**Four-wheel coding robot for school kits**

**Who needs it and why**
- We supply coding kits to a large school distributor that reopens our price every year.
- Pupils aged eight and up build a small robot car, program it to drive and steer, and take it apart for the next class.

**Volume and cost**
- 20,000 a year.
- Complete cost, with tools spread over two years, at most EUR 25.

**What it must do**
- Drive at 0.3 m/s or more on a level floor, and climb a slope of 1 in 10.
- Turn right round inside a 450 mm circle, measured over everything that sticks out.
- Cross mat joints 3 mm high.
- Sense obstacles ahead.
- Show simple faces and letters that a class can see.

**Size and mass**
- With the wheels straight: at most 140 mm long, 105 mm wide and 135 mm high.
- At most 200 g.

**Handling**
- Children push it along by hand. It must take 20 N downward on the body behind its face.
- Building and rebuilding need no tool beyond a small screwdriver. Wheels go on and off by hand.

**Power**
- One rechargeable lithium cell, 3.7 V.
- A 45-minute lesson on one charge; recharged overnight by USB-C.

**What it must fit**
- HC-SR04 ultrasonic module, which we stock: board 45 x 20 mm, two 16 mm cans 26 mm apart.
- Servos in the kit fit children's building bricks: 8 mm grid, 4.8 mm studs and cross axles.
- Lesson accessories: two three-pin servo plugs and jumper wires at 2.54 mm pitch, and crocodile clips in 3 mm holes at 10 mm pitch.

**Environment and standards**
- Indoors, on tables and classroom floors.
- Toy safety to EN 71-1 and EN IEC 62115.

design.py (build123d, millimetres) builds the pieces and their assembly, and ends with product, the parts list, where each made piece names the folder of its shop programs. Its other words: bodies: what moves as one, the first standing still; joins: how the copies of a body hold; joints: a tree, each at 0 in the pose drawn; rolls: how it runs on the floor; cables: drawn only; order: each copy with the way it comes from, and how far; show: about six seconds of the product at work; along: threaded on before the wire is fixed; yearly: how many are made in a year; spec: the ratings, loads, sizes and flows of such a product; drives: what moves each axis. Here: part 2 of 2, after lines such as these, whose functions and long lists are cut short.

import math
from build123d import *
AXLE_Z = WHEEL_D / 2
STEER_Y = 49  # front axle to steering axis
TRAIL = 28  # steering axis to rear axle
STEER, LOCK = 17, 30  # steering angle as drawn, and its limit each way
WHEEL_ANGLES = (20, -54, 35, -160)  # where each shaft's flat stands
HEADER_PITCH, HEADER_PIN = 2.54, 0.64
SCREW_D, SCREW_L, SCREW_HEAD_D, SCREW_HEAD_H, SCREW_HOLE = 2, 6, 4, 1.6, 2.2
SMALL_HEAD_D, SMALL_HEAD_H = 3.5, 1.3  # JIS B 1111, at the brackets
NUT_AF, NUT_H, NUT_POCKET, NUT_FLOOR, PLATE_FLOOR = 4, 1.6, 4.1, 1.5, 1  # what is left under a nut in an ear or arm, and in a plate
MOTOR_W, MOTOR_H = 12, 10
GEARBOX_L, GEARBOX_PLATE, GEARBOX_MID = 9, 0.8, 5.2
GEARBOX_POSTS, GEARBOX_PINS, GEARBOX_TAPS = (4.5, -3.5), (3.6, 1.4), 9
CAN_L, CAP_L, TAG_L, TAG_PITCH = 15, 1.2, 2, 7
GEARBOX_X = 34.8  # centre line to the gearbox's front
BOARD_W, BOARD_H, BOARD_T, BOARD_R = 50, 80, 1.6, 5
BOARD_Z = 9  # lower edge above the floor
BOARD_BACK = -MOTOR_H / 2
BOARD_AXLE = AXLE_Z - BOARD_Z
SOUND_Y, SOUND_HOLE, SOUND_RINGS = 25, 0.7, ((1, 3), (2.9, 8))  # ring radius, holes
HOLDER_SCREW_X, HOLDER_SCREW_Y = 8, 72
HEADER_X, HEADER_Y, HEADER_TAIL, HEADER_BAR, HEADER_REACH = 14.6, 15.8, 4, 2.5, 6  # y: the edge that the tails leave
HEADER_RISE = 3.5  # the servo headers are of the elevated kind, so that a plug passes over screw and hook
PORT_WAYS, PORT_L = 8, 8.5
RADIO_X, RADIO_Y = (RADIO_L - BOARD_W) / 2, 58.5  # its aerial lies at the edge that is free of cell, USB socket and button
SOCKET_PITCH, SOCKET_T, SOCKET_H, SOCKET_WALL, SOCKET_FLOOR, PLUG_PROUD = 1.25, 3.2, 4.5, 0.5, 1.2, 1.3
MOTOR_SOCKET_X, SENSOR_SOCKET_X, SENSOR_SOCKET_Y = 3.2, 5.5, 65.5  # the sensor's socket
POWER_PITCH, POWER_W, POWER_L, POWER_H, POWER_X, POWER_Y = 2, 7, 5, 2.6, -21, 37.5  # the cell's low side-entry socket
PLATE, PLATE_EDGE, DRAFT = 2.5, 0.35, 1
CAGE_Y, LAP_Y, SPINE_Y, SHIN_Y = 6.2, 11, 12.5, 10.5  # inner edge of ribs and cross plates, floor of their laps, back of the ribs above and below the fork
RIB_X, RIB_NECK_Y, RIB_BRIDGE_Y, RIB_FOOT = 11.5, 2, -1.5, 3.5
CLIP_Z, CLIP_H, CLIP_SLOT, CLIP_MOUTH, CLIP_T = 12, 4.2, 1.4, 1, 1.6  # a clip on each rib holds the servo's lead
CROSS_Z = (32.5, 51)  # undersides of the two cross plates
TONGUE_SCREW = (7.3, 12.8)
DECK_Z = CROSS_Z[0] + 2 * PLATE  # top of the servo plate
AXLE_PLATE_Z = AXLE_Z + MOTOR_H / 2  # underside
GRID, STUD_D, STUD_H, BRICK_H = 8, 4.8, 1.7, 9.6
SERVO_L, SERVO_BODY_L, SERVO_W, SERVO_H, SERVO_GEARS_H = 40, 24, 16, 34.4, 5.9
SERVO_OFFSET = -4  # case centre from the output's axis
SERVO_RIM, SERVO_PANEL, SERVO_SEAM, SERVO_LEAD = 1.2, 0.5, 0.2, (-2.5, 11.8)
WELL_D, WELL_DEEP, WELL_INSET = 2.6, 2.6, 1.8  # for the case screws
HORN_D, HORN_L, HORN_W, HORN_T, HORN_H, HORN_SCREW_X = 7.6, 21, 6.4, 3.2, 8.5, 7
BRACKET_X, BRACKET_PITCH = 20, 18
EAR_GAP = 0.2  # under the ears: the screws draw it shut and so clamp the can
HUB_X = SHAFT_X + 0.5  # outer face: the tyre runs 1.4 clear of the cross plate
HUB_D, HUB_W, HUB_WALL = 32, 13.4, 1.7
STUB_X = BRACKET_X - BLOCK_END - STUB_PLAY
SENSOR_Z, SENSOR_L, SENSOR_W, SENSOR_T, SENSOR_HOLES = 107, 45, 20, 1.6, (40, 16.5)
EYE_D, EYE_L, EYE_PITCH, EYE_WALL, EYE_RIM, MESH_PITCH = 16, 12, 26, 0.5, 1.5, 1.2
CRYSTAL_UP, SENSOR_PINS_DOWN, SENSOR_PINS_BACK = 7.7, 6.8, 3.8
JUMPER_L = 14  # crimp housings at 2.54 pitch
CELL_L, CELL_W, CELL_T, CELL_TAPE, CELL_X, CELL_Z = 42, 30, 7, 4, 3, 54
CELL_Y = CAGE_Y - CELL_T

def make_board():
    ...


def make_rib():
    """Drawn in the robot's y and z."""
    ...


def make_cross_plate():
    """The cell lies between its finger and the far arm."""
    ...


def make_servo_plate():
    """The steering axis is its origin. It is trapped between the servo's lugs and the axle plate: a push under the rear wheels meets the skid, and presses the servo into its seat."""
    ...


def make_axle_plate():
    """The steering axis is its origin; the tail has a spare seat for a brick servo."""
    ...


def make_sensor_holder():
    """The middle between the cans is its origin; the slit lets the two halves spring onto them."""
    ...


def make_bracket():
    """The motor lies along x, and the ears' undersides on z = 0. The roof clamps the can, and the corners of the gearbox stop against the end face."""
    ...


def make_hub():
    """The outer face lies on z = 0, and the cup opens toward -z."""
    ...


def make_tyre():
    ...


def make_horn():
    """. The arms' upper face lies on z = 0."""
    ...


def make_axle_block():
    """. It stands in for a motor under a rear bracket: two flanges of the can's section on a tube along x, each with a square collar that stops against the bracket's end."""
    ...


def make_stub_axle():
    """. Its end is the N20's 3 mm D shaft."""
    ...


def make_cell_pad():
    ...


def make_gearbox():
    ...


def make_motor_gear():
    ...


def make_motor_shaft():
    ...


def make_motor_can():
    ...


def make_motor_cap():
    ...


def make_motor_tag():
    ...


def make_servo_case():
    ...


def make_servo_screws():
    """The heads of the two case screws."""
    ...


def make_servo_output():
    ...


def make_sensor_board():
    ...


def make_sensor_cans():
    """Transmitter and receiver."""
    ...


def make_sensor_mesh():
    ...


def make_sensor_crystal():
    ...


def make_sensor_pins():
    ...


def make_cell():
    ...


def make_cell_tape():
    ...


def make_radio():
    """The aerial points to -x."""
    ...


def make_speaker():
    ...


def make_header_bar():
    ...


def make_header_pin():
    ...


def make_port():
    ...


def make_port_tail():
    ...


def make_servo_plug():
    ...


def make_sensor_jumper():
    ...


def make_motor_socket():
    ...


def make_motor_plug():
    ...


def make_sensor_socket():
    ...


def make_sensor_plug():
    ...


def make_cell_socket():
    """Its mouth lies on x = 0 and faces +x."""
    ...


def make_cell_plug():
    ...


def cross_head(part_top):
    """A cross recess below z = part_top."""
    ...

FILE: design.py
def pan_screw(head_d, head_h):
    r, point = SCREW_D / 2, 0.25
    with BuildPart() as screw:
        with BuildSketch(Plane.XZ):
            with BuildLine():
                Polyline((head_d * 0.3, head_h), (0, head_h), (0, -SCREW_L), (r - point, -SCREW_L), (r, point - SCREW_L), (r, 0), (head_d / 2, 0), (head_d / 2, head_h * 0.45))
                RadiusArc((head_d / 2, head_h * 0.45), (head_d * 0.3, head_h), -head_h * 0.7)
            make_face()
        revolve(axis=Axis.Z)
        add(cross_head(head_h), mode=Mode.SUBTRACT)
    return screw.part


def make_screw():
    return pan_screw(SCREW_HEAD_D, SCREW_HEAD_H)


def make_bracket_screw():
    return pan_screw(SMALL_HEAD_D, SMALL_HEAD_H)


def make_nut():
    with BuildPart() as nut:
        with BuildSketch():
            RegularPolygon(NUT_AF / 2, 6, major_radius=False)
            Circle(SCREW_D / 2, mode=Mode.SUBTRACT)
        extrude(amount=NUT_H)
    return nut.part


# ======== Places

ON_BOARD = Location((0, BOARD_BACK, BOARD_Z), (90, 0, 0))
ON_DECK = Location((0, STEER_Y, DECK_Z))
ON_AXLE = Location((0, STEER_Y, AXLE_PLATE_Z), (0, 0, STEER))
ON_SENSOR = Location((0, BOARD_BACK + PLATE, SENSOR_Z), (90, 0, 0))
ON_CELL = Location((CELL_X, CELL_Y, CELL_Z), (-90, 0, 0))
FLIP = Rot(0, 180, 0)


def face(x, y):
    return ON_BOARD * Pos(x, y, BOARD_T)


def back(x, y, turn=0):
    return ON_BOARD * Pos(x, y, 0) * FLIP * Rot(0, 0, turn)


# Four seats, each with x outward along its axle and z away from what carries it: front +x, front -x, rear +x, rear -x.
SEATS = [back(0, BOARD_AXLE, turn) for turn in (180, 0)] + [ON_AXLE * Pos(0, TRAIL) * FLIP * Rot(0, 0, turn) for turn in (180, 0)]
AXLES = [seat * Plane(origin=(0, 0, MOTOR_H / 2), x_dir=(0, 1, 0), z_dir=(1, 0, 0)).location for seat in SEATS]  # z outward
WHEELS = [axle * Rot(0, 0, angle) for axle, angle in zip(AXLES, WHEEL_ANGLES)]
MOTORS = [axle * Pos(0, 0, GEARBOX_X) for axle in AXLES[:2]]
EARS = [seat * Pos(BRACKET_X, k * BRACKET_PITCH / 2, EAR_GAP) for seat in SEATS for k in (-1, 1)]
HEADERS = [face(s * HEADER_X, HEADER_Y) for s in (-1, 1)]
MOTOR_SOCKETS = [back(s * MOTOR_SOCKET_X, BOARD_AXLE, -90 * s) for s in (1, -1)]
SENSOR_SOCKET = back(SENSOR_SOCKET_X, SENSOR_SOCKET_Y)
CELL_SOCKET = back(POWER_X, POWER_Y)
SERVO_PLUG = HEADERS[1] * Pos(0, -HEADER_BAR, HEADER_RISE)
SENSOR_JUMPER = ON_SENSOR * Pos(0, -SENSOR_PINS_DOWN - 2, -SENSOR_T - SENSOR_PINS_BACK)
# Each bolt: the place of its nut, with z away from the screw's head, and the thickness between them.
BOLTS = [(ear * Pos(0, 0, NUT_FLOOR), NUT_FLOOR + EAR_GAP + (BOARD_T if k < 4 else PLATE)) for k, ear in enumerate(EARS)]
BOLTS += [(back(s * HOLDER_SCREW_X, HOLDER_SCREW_Y) * Pos(0, 0, PLATE_FLOOR) * Rot(0, 0, 30), BOARD_T + PLATE_FLOOR) for s in (-1, 1)]
BOLTS += [(Location((s * TONGUE_SCREW[0], TONGUE_SCREW[1], DECK_Z - PLATE + PLATE_FLOOR), (0, 0, 30)), PLATE + PLATE_FLOOR) for s in (-1, 1)]
BOLTS += [(ON_AXLE * Pos(s * HORN_SCREW_X, 0, -NUT_FLOOR) * FLIP, PLATE + NUT_FLOOR) for s in (-1, 1)]

if __name__ == "__main__":
    rib, cross_plate, bracket, hub, tyre = make_rib(), make_cross_plate(), make_bracket(), make_hub(), make_tyre()
    axle_block, stub_axle, screw, nut = make_axle_block(), make_stub_axle(), make_screw(), make_nut()
    gearbox, gear, shaft, can, cap, tag = make_gearbox(), make_motor_gear(), make_motor_shaft(), make_motor_can(), make_motor_cap(), make_motor_tag()
    mesh, header_bar, header_pin, port_tail = make_sensor_mesh(), make_header_bar(), make_header_pin(), make_port_tail()
    motor_socket, motor_plug, bracket_screw = make_motor_socket(), make_motor_plug(), make_bracket_screw()
    assembly = Compound(children=[
        ON_BOARD * make_board(),  # Board-1
        *[Plane.YZ.offset(s * RIB_X - PLATE / 2).location * rib for s in (1, -1)],  # Rib
        *[Pos(0, 0, z) * cross_plate for z in CROSS_Z],  # Cross plate
        ON_DECK * Pos(0, 0, -PLATE) * make_servo_plate(),  # Servo plate-1
        ON_AXLE * make_axle_plate(),  # Axle plate-1
        ON_AXLE * make_horn(),  # Horn-1
        ON_SENSOR * make_sensor_holder(),  # Sensor holder-1
        *[seat * Pos(BRACKET_X, 0, EAR_GAP) * bracket for seat in SEATS],  # Bracket
        *[wheel * Pos(0, 0, HUB_X) * hub for wheel in WHEELS],  # Hub
        *[wheel * Pos(0, 0, HUB_X - HUB_W / 2) * tyre for wheel in WHEELS],  # Tyre
        *[seat * Pos(BRACKET_X, 0, MOTOR_H / 2) * axle_block for seat in SEATS[2:]],  # Axle block
        *[wheel * Pos(0, 0, STUB_X) * stub_axle for wheel in WHEELS[2:]],  # Stub axle
        *[motor * gearbox for motor in MOTORS],  # Gearbox
        *[motor * Pos(s * GEARBOX_PINS[0], s * GEARBOX_PINS[1]) * gear for motor in MOTORS for s in (-1, 1)],  # Motor gear
        *[motor * can for motor in MOTORS],  # Motor can
        *[motor * cap for motor in MOTORS],  # Motor cap
        *[motor * Pos(s * TAG_PITCH / 2, 0, -GEARBOX_L - CAN_L) * tag for motor in MOTORS for s in (-1, 1)],  # Motor tag
        *[wheel * Pos(0, 0, GEARBOX_X) * shaft for wheel in WHEELS[:2]],  # Motor shaft
        ON_DECK * make_servo_case(),  # Servo case-1
        ON_DECK * Pos(0, 0, 2 * BRICK_H - WELL_DEEP) * make_servo_screws(),  # Servo screws-1
        ON_DECK * Rot(0, 0, STEER) * make_servo_output(),  # Servo output-1
        ON_SENSOR * make_sensor_board(),  # Sensor board-1
        ON_SENSOR * make_sensor_cans(),  # Sensor cans-1
        *[ON_SENSOR * Pos(s * EYE_PITCH / 2, 0) * mesh for s in (-1, 1)],  # Sensor mesh
        ON_SENSOR * Pos(0, CRYSTAL_UP) * make_sensor_crystal(),  # Sensor crystal-1
        ON_SENSOR * make_sensor_pins(),  # Sensor pins-1
        ON_CELL * make_cell(),  # Cell-1
        ON_CELL * make_cell_tape(),  # Cell tape-1
        back(RADIO_X, RADIO_Y, 180) * make_radio(),  # Radio module-1
        back(CELL_X, CELL_Z - BOARD_Z) * make_cell_pad(),  # Cell pad-1
        back(0, SOUND_Y) * make_speaker(),  # Speaker-1
        *[header * header_bar for header in HEADERS],  # Servo header
        *[header * Pos(k * HEADER_PITCH, 0) * header_pin for header in HEADERS for k in (-1, 0, 1)],  # Header pin
        face(0, HEADER_Y) * make_port(),  # Port-1
        *[face((k - (PORT_WAYS - 1) / 2) * HEADER_PITCH, HEADER_Y) * port_tail for k in range(PORT_WAYS)],  # Port tail
        *[place * motor_socket for place in MOTOR_SOCKETS],  # Motor socket
        *[place * motor_plug for place in MOTOR_SOCKETS],  # Motor plug
        SENSOR_SOCKET * make_sensor_socket(),  # Sensor socket-1
        SENSOR_SOCKET * make_sensor_plug(),  # Sensor plug-1
        SENSOR_JUMPER * make_sensor_jumper(),  # Sensor jumper-1
        CELL_SOCKET * make_cell_socket(),  # Cell socket-1
        CELL_SOCKET * make_cell_plug(),  # Cell plug-1
        SERVO_PLUG * make_servo_plug(),  # Servo plug-1
        *[place * nut for place, _ in BOLTS],  # Nut
        *[place * Pos(0, 0, -grip) * FLIP * bracket_screw for place, grip in BOLTS[:len(EARS)]],  # Bracket screw
        *[place * Pos(0, 0, -grip) * FLIP * screw for place, grip in BOLTS[len(EARS):]],  # Screw
    ])


# ======== The product

def spot(place, x=0, y=0, z=0):
    """A point of a place, in the robot's frame."""
    return list((place * Pos(x, y, z)).position)


def way(place, x=0, y=0, z=1):
    """A direction of a place, in the robot's frame."""
    return list((place * Pos(x, y, z)).position - place.position)


def copies(name, *numbers):
    return [f"{name}-{n}" for n in numbers]


def motor_parts(n):
    return [f"Gearbox-{n}", f"Motor can-{n}", f"Motor cap-{n}", f"Motor shaft-{n}", *copies("Motor gear", 2 * n - 1, 2 * n), *copies("Motor tag", 2 * n - 1, 2 * n)]


def with_nuts(seat, side):
    """A moulding, built aside with its two nuts."""
    return {"group": f"{seat} with nuts", "steps": [{"put": [seat]}, {"put": copies("Nut", *NUT_SEATS[seat]), "from": side, "travel": 12}]}


def wire(d, colour, *points):
    return {"d": d, "finish": f"{colour} plastic", "through": [["frame", list(at), list(heading)] for at, heading in points]}


def servo_wire(k, colour):
    """Out of the case, round the back of the cell, through the clips of both ribs and close under the board to the plug."""
    x, z, step = SERVO_OFFSET + SERVO_LEAD[0], DECK_Z + SERVO_LEAD[1], 1.15 * k
    plug, bend = spot(SERVO_PLUG, -k * HEADER_PITCH, -JUMPER_L), 3.4
    clips = [((s * (RIB_X + PLATE / 2), SHIN_Y + CLIP_SLOT / 2, CLIP_Z + CLIP_H / 2 + step), (1, 0, 0)) for s in (-1, 1)]
    return wire(1.1, colour, ((x + step * 0.7, STEER_Y - SERVO_W / 2 + 3 * SERVO_PANEL, z + step * 0.7), (0, -1, 0)), ((1, 28, z + step), (0.2, -1, 0)),
                ((-7, 18.5, z + step), (-1, -0.15, 0)), ((-16, 15 + step * 0.6, 47.5 + step * 0.8), (-1, -0.3, -0.6)), ((-20, 12.4 + step, 37), (0, 0, -1)),
                ((-20 + step * 0.7, 12.2 + step * 0.7, 22), (0, 0, -1)), *clips, ((18 + step * 0.7, 6.5, 11 + step * 0.7), (0, -1, -0.7)), ((16 + step, -1, 7.2), (-0.2, -1, -0.3)),
                ((plug[0] + 0.5, plug[1] + bend, plug[2] - bend), (-0.2, -1, 0)), (plug, (0, 0, 1)))


def motor_wire(n, s, colour):
    """From a motor's tag in a short loop to its plug."""
    tag = Vector(spot(MOTORS[n], s * TAG_PITCH / 2, 0.75, 0.6 - GEARBOX_L - CAN_L - TAG_L))
    plug = Vector(spot(MOTOR_SOCKETS[n], z=SOCKET_H + PLUG_PROUD)) + Vector(0, 0, math.copysign(SOCKET_PITCH / 2, tag.Z - AXLE_Z))
    across, crest = Vector(plug.X - tag.X, 0, plug.Z - tag.Z), (tag + plug) / 2 + Vector(0, 4.5, 0)
    return wire(0.7, colour, (tag, (0, 1, 0)), (crest, across.normalized()), (plug, (0, -1, 0)))


def sensor_wire(k, colour):
    """From the sensor's pins, behind the holder's tab, to the board."""
    start, end = spot(SENSOR_JUMPER, k * HEADER_PITCH, -JUMPER_L), spot(SENSOR_SOCKET, -k * SOCKET_PITCH, 0, SOCKET_H + PLUG_PROUD)
    return wire(0.9, colour, (start, (0, 0, -1)), ((k * 2 + 1, start[1] + 4, start[2] - 4), (0.3, 1, -0.1)), ((k * 1.6 + SENSOR_SOCKET_X / 2, start[1] + 8, end[2] + 3.4), (0.5, 0, -1)),
                ((end[0], start[1] + 3, end[2]), (0, -1, 0)), (end, (0, -1, 0)))


def cell_wire(s, colour):
    """From the protection board in a loop round the board's edge to the plug."""
    end = spot(CELL_SOCKET, PLUG_PROUD, s * POWER_PITCH / 2, POWER_H / 2)
    start = (CELL_X - CELL_L / 2, CELL_Y + CELL_T - 2, end[2])
    bend = (start[1] - end[1]) / 2
    return wire(1.3, colour, (start, (-1, 0, 0)), ((end[0], start[1], end[2]), (-1, 0, 0)), ((end[0] - bend, end[1] + bend, end[2]), (0, -1, 0)), (end, (1, 0, 0)))


PURPLE, BLUE, WHITE = "#8458e0 plastic", "#12aaf5 plastic", "white plastic"
MOTOR = "micro metal gear motor N20, 3 to 6 V, 50:1; at 6 V 300 rpm, 0.05 N m and 0.36 A stalled"
SERVO = "brick servo 270 deg, 4.8 to 6 V, 0.088 N m, 0.6 A stalled"
SENSOR = "ultrasonic sensor module HC-SR04, 5 V 15 mA"
CELL = "rechargeable lithium pouch cell 703040, 3.7 V, 0.9 Ah, with protection board, 4.5 A peak"
HEADER, PORT = "pin header 1x3, 2.54 mm pitch, angled, surface mount, elevated: pins 3.5 above the board", "pin socket 1x8, 2.54 mm pitch, angled, surface mount"
WHEEL_NAMES = ("left drive", "right drive", "left rear", "right rear")  # the robot's own left is +x
SENSOR_PARTS = ["Sensor board-1", "Sensor crystal-1", "Sensor pins-1", "Sensor cans-1", *copies("Sensor mesh", 1, 2)]
SERVO_PARTS = ["Servo case-1", "Servo output-1", "Servo screws-1"]
NUT_SEATS = {**{f"Bracket-{n}": (2 * n - 1, 2 * n) for n in (1, 2, 3, 4)}, "Sensor holder-1": (9, 10), "Servo plate-1": (11, 12), "Horn-1": (13, 14)}
ON_THE_BACK = ["Radio module-1", "Speaker-1", "Motor socket-1", "Motor socket-2", "Sensor socket-1", "Cell socket-1"]
FROM_BEHIND, FROM_THE_FRONT, FROM_ABOVE, FROM_BELOW = [0, 1, 0], [0, -1, 0], [0, 0, 1], [0, 0, -1]

product = {
    "name": "Four-wheel coding robot with a steered rear axle",
    "yearly": 20000,
    "pieces": {
        "Board": {"folder": "board", "material": "FR4", "finish": "black plastic"},  # black solder mask and gold pads
        "Rib": {"folder": "rib", "material": "ABS", "finish": PURPLE},
        "Cross plate": {"folder": "cross_plate", "material": "ABS", "finish": PURPLE},
        "Servo plate": {"folder": "servo_plate", "material": "ABS", "finish": BLUE},
        "Axle plate": {"folder": "axle_plate", "material": "ABS", "finish": BLUE},
        "Sensor holder": {"folder": "sensor_holder", "material": "ABS", "finish": BLUE},
        "Bracket": {"folder": "bracket", "material": "ABS", "finish": WHITE},
        "Hub": {"folder": "hub", "material": "ABS", "finish": WHITE},
        "Tyre": {"folder": "tyre", "material": "rubber NR", "finish": "black rubber"},
        "Horn": {"folder": "horn", "material": "acetal (POM)", "finish": WHITE},
        "Axle block": {"folder": "axle_block", "material": "acetal (POM)", "finish": WHITE},
        "Stub axle": {"folder": "stub_axle", "material": "cold-heading steel C10C", "finish": "nickel"},
        "Cell pad": {"folder": "cell_pad", "material": "foam", "finish": "black rubber"},
        "Gearbox": {"bought": MOTOR, "material": "brass", "finish": "brass", "grams": 2.4},
        "Motor gear": {"bought": MOTOR, "material": "steel", "finish": "steel", "grams": 0.3},
        "Motor can": {"bought": MOTOR, "material": "steel", "finish": "zinc steel", "grams": 5.6},
        "Motor cap": {"bought": MOTOR, "material": "pa6", "finish": "black plastic", "grams": 0.3},
        "Motor tag": {"bought": MOTOR, "material": "brass", "finish": "tin"},
        "Motor shaft": {"bought": MOTOR, "material": "steel", "finish": "steel", "grams": 1},
        "Servo case": {"bought": SERVO, "material": "ABS", "finish": "#b4b8ba plastic", "grams": 12},
        "Servo screws": {"bought": SERVO, "material": "steel", "finish": "nickel", "grams": 0.06},
        "Servo output": {"bought": SERVO, "material": "pom", "finish": WHITE, "grams": 0.5},
        "Sensor board": {"bought": SENSOR, "material": "FR4", "finish": "#0b3f7d paint", "grams": 3.6},
        "Sensor cans": {"bought": SENSOR, "material": "aluminium", "finish": "aluminium", "grams": 3.8},
        "Sensor mesh": {"bought": SENSOR, "material": "steel gauze in plastic", "finish": "black plastic", "grams": 0.4},
        "Sensor crystal": {"bought": SENSOR, "material": "steel", "finish": "nickel", "grams": 0.5},
        "Sensor pins": {"bought": SENSOR, "material": "brass", "finish": "tin", "grams": 0.3},
        "Cell": {"bought": CELL, "material": "cell in aluminium foil", "finish": "aluminium", "grams": 17.5},
        "Cell tape": {"bought": CELL, "material": "polyimide tape over a board", "finish": "#d99a1c plastic", "grams": 1},
        "Radio module": {"bought": "radio module ESP32-WROOM-32E, 3.3 V", "material": "FR4 under a nickel silver shield", "finish": "nickel", "grams": 2.4},
        "Speaker": {"bought": "oval loudspeaker 15 x 10, 8 ohm, 0.5 W, surface mount", "material": "pbt and steel", "finish": "black plastic", "grams": 1.3},
        "Servo header": {"bought": HEADER, "material": "pa6", "finish": "black plastic", "grams": 0.06},
        "Header pin": {"bought": HEADER, "material": "brass", "finish": "tin", "grams": 0.04},
        "Port": {"bought": PORT, "material": "pa6", "finish": "black plastic", "grams": 0.6},
        "Port tail": {"bought": PORT, "material": "brass", "finish": "tin", "grams": 0.02},
        "Motor socket": {"bought": "board socket 2-way, 1.25 mm pitch, upright, 1 A", "material": "pa6", "finish": "#e2d3ae plastic", "grams": 0.08},
        "Motor plug": {"bought": "crimp plug 2-way, 1.25 mm pitch, keyed, 1 A", "material": "pa6", "finish": WHITE, "grams": 0.05},
        "Sensor socket": {"bought": "board socket 4-way, 1.25 mm pitch, upright, 1 A", "material": "pa6", "finish": "#e2d3ae plastic", "grams": 0.12},
        "Sensor plug": {"bought": "crimp plug 4-way, 1.25 mm pitch, keyed, 1 A", "material": "pa6", "finish": WHITE, "grams": 0.1},
        "Sensor jumper": {"bought": "crimp plug 4-way, 2.54 mm pitch", "material": "pa6", "finish": "black plastic", "grams": 0.5},
        "Cell socket": {"bought": "board socket 2-way, 2 mm pitch, side entry, 4 A", "material": "pa6", "finish": "black plastic", "grams": 0.12},
        "Cell plug": {"bought": "crimp plug 2-way, 2 mm pitch, keyed, 4 A", "material": "pa6", "finish": "black plastic", "grams": 0.1},
        "Servo plug": {"bought": "servo plug 3-way, 2.54 mm pitch, 3 A", "material": "pa6", "finish": "black plastic", "grams": 0.4},
        "Bracket screw": {"bought": "pan head screw JIS B 1111 M2x6, with a nylon locking patch", "material": "steel", "finish": "nickel", "threads": [{"male": True, "d": SCREW_D, "pitch": 0.4, "from": [0, 0, 0], "to": [0, 0, -SCREW_L]}]},
        "Screw": {"bought": "ISO7045 M2x6"},  # with a nylon locking patch too
        "Nut": {"bought": "ISO4032 M2"},
    },
    "bodies": {
        "frame": ["Board-1"],
        "rear axle": ["Axle plate-1", "Horn-1", "Servo output-1", *copies("Bracket", 3, 4), *copies("Axle block", 1, 2), *copies("Bracket screw", 5, 6, 7, 8), *copies("Screw", 5, 6), *copies("Nut", 5, 6, 7, 8, 13, 14)],
        **{f"{name} wheel": [f"Hub-{n}", f"Tyre-{n}", f"Motor shaft-{n}" if n < 3 else f"Stub axle-{n - 2}"] for n, name in enumerate(WHEEL_NAMES, 1)},
    },
    "joins": [
        *[[name, "Board-1", "solder"] for name in ON_THE_BACK + copies("Header pin", *range(1, 7)) + copies("Port tail", *range(1, PORT_WAYS + 1))],
        *[[name, "Board-1", "snap"] for name in copies("Rib", 1, 2) + copies("Cross plate", 1, 2)],
        *[[name, "Port-1", "press"] for name in copies("Port tail", *range(1, PORT_WAYS + 1))],
        *[[name, f"Servo header-{n}", "press"] for n in (1, 2) for name in copies("Header pin", 3 * n - 2, 3 * n - 1, 3 * n)],
        ["Sensor cans-1", "Sensor holder-1", "press"],  # between the holder's sprung sides
        *[[f"Tyre-{n}", f"Hub-{n}", "press"] for n in (1, 2, 3, 4)],  # stretched on, between its two lips
        *[[f"Hub-{n}", f"Motor shaft-{n}", "press"] for n in (1, 2)],
        *[[f"Hub-{n + 2}", f"Stub axle-{n}", "press"] for n in (1, 2)],
        *[[nut, seat, "press"] for seat, numbers in NUT_SEATS.items() for nut in copies("Nut", *numbers)],  # on crush ribs
        ["Servo case-1", "Servo plate-1", "press"],  # its four studs, on crush ribs; the skid carries the floor's push
        ["Horn-1", "Servo output-1", "press"],  # on crush ribs; the cross carries the torque
        *[[name, "Cell pad-1", "glue"] for name in ("Board-1", "Cell-1")],  # the pad is self-adhesive on both faces; ribs and upper cross plate shut the cell in
        ["Cell tape-1", "Cell-1", "glue"],
        *[[f"Motor plug-{n}", f"Motor socket-{n}", "press"] for n in (1, 2)],
        ["Cell plug-1", "Cell socket-1", "press"],
        ["Sensor plug-1", "Sensor socket-1", "press"],
        ["Sensor jumper-1", "Sensor pins-1", "press"],
        *[["Servo plug-1", name, "press"] for name in copies("Header pin", 4, 5, 6)],
    ],
    "joints": [
        {"name": "steer", "type": "hinge", "on": "frame", "moves": "rear axle", "at": [0, STEER_Y, DECK_Z - SERVO_GEARS_H / 2], "axis": [0, 0, 1], "range": [-LOCK - STEER, LOCK - STEER]},  # the controller's limit
        *[{"name": WHEEL_NAMES[n], "type": "hinge", "on": "frame", "moves": f"{WHEEL_NAMES[n]} wheel", "at": spot(MOTORS[n]), "axis": [1, 0, 0]} for n in (0, 1)],
        *[{"name": WHEEL_NAMES[n], "type": "hinge", "on": "rear axle", "moves": f"{WHEEL_NAMES[n]} wheel", "at": spot(AXLES[n], z=BRACKET_X + 5), "axis": way(AXLES[2])} for n in (2, 3)],
    ],
    "drives": [
        *[{"joint": WHEEL_NAMES[n - 1], "by": [f"Gearbox-{n}", f"Motor shaft-{n}"], "rated": 0.01, "peak": 0.018, "speed": 1110} for n in (1, 2)],  # the peak at the bridge's current limit, the speed unloaded at 3.7 V
        {"joint": "steer", "by": ["Servo case-1", "Servo output-1"], "rated": 0.03, "peak": 0.088, "speed": 500},
    ],
    "rolls": {"along": [0, -1, 0], "wheels": [[name, f"Tyre-{n}"] for n, name in enumerate(WHEEL_NAMES, 1)]},
    # Rails: cell 3.7 V, through the 4 A fuse F1, the power-path MOSFET Q4, and the MOSFET Q1 that the power switch opens, which stops every drive.
    #   With all loads at their peak it gives 3.5 A at 3.1 V: 3.05 to the step-up, 0.27 to the motors, 0.15 to the speaker's amplifier.
    #   5 V, 1.8 A of 3 A, from the short-proof step-up U3: servo headers 0.9, LEDs 0.55, sensor 0.015, and 0.3 for the 3.3 V regulator U4, which so keeps its headroom on an empty cell.
    #   USB 5 V: 0.28 A to the charger U2; it feeds the robot through D36 while Q4 parts the cell from it, so that the charge ends. Two lamps show the charge, and a divider tells the processor the cell's volts.
    # Drive motors: from the cell's rail and the H-bridge U5 by J3, J4 and a red and black pair. U5 limits each to 0.13 A: more than the tyres can use, less than throws the robot over.
    # Servo: 0.6 A stalled, 5 V and its pulse from J6 by the orange, red and brown lead. The switch U10 limits J5 and J6 together to 0.9 A, also in a short.
    # Ultrasonic sensor: 15 mA at 5 V, trigger and echo from J8 by four wires. The cell: its socket BT1, by a red and black pair.
    "cables": [
        *[servo_wire(k, colour) for k, colour in ((1, "#f08a1e"), (0, "#d42a1c"), (-1, "#4a2416"))],
        *[motor_wire(n, s, colour) for n in (0, 1) for s, colour in ((1, "#d42a1c"), (-1, "black"))],
        *[sensor_wire(k, colour) for k, colour in ((-1.5, "#d42a1c"), (-0.5, "#f08a1e"), (0.5, "#e8c820"), (1.5, "black"))],
        *[cell_wire(s, colour) for s, colour in ((1, "#d42a1c"), (-1, "black"))],
    ],
    "order": [
        {"put": ["Board-1"]},
        {"put": ON_THE_BACK, "from": FROM_BEHIND, "travel": 15},
        *[{"put": [f"Servo header-{n}", *copies("Header pin", 3 * n - 2, 3 * n - 1, 3 * n)], "from": FROM_THE_FRONT, "travel": 10} for n in (1, 2)],
        {"put": ["Port-1", *copies("Port tail", *range(1, PORT_WAYS + 1))], "from": FROM_THE_FRONT, "travel": 10},
        {"put": ["Cell pad-1"], "from": FROM_BEHIND, "travel": 10},
        *[{"put": motor_parts(n), "from": FROM_BEHIND, "travel": 20} for n in (1, 2)],
        *[with_nuts(f"Bracket-{n}", way(SEATS[n - 1])) for n in (1, 2, 3, 4)],
        {"put": ["@Bracket-1 with nuts", "@Bracket-2 with nuts"], "from": FROM_BEHIND, "travel": 20},
        {"put": copies("Bracket screw", 1, 2, 3, 4), "from": FROM_THE_FRONT, "travel": 12},
        {"put": copies("Motor plug", 1, 2), "from": FROM_BEHIND, "travel": 15},
        {"group": "head", "steps": [
            {"put": ["Sensor holder-1"]},
            {"put": copies("Nut", 9, 10), "from": FROM_BEHIND, "travel": 8},
            {"put": SENSOR_PARTS, "from": FROM_BEHIND, "travel": 20},
            {"put": ["Sensor jumper-1"], "from": FROM_BELOW, "travel": 25}]},
        {"put": ["@head"], "from": FROM_BEHIND, "travel": 25},
        {"put": copies("Screw", 1, 2), "from": FROM_THE_FRONT, "travel": 12},
        {"put": ["Sensor plug-1"], "from": FROM_BEHIND, "travel": 15},
        {"put": ["Cell plug-1"], "from": [-1, 0, 0], "travel": 20},
        {"put": ["Cell-1", "Cell tape-1"], "from": FROM_BEHIND, "travel": 20},
        {"put": copies("Rib", 1, 2), "from": FROM_BEHIND, "travel": 25},
        {"put": ["Cross plate-2"], "from": FROM_BEHIND, "travel": 30},
        *[{"group": f"wheel {n}", "steps": [{"put": [f"Hub-{n}"]}, {"put": [f"Tyre-{n}"], "from": way(AXLES[n - 1]), "travel": 22}]} for n in (1, 2, 3, 4)],
        *[{"group": f"stub {n}", "steps": [  # the stub is held by its head, flat to flat with the hub
            {"put": [f"Stub axle-{n}"]},
            {"put": [f"Axle block-{n}"], "from": way(AXLES[n + 1]), "travel": 35},
            {"put": [f"@wheel {n + 2}"], "from": way(AXLES[n + 1]), "travel": 22}]} for n in (1, 2)],
        with_nuts("Horn-1", FROM_BELOW),
        {"group": "axle", "steps": [
            {"put": ["Axle plate-1"]},
            {"put": ["@Horn-1 with nuts"], "from": FROM_BELOW, "travel": 12},
            {"put": ["@stub 1", "@stub 2"], "from": FROM_BELOW, "travel": 30},
            {"put": ["@Bracket-3 with nuts", "@Bracket-4 with nuts"], "from": FROM_BELOW, "travel": 30},
            {"put": copies("Bracket screw", 5, 6, 7, 8) + copies("Screw", 5, 6), "from": FROM_ABOVE, "travel": 12}]},
        {"group": "rear half", "steps": [
            {"put": ["Servo plate-1"]},
            {"put": copies("Nut", 11, 12), "from": FROM_ABOVE, "travel": 8},
            {"put": ["Cross plate-1"], "from": FROM_BELOW, "travel": 12},
            {"put": copies("Screw", 3, 4), "from": FROM_BELOW, "travel": 12},
            {"put": SERVO_PARTS, "from": FROM_ABOVE, "travel": 25},
            {"put": ["@axle"], "from": FROM_BELOW, "travel": 25}]},  # pressed against the servo's top, not against the plate
        {"put": ["@rear half"], "from": FROM_BEHIND, "travel": 35},
        {"put": ["Servo plug-1"], "from": FROM_BELOW, "travel": 15},
        *[{"put": [f"@wheel {n}"], "from": way(AXLES[n - 1]), "travel": 22} for n in (1, 2)],
    ],
    "show": [
        {"light": True, "seconds": 0.4},
        {"move": {"steer": -STEER}, "seconds": 0.6},
        {"move": {"roll": 140}, "seconds": 1.8},
        {"move": {"steer": -LOCK - STEER}, "seconds": 0.7},
        {"move": {"steer": LOCK - STEER}, "seconds": 1},
        {"move": {"steer": -STEER}, "seconds": 0.5},
        {"move": {"roll": 0}, "seconds": 1.5},
    ],
    "spec": {"grams": 180, "volts": 3.7,
             "loads": [{"on": "Servo case-1", "newtons": 20, "way": [0, 0, -1]}]},  # a child's hand that pushes it along
}
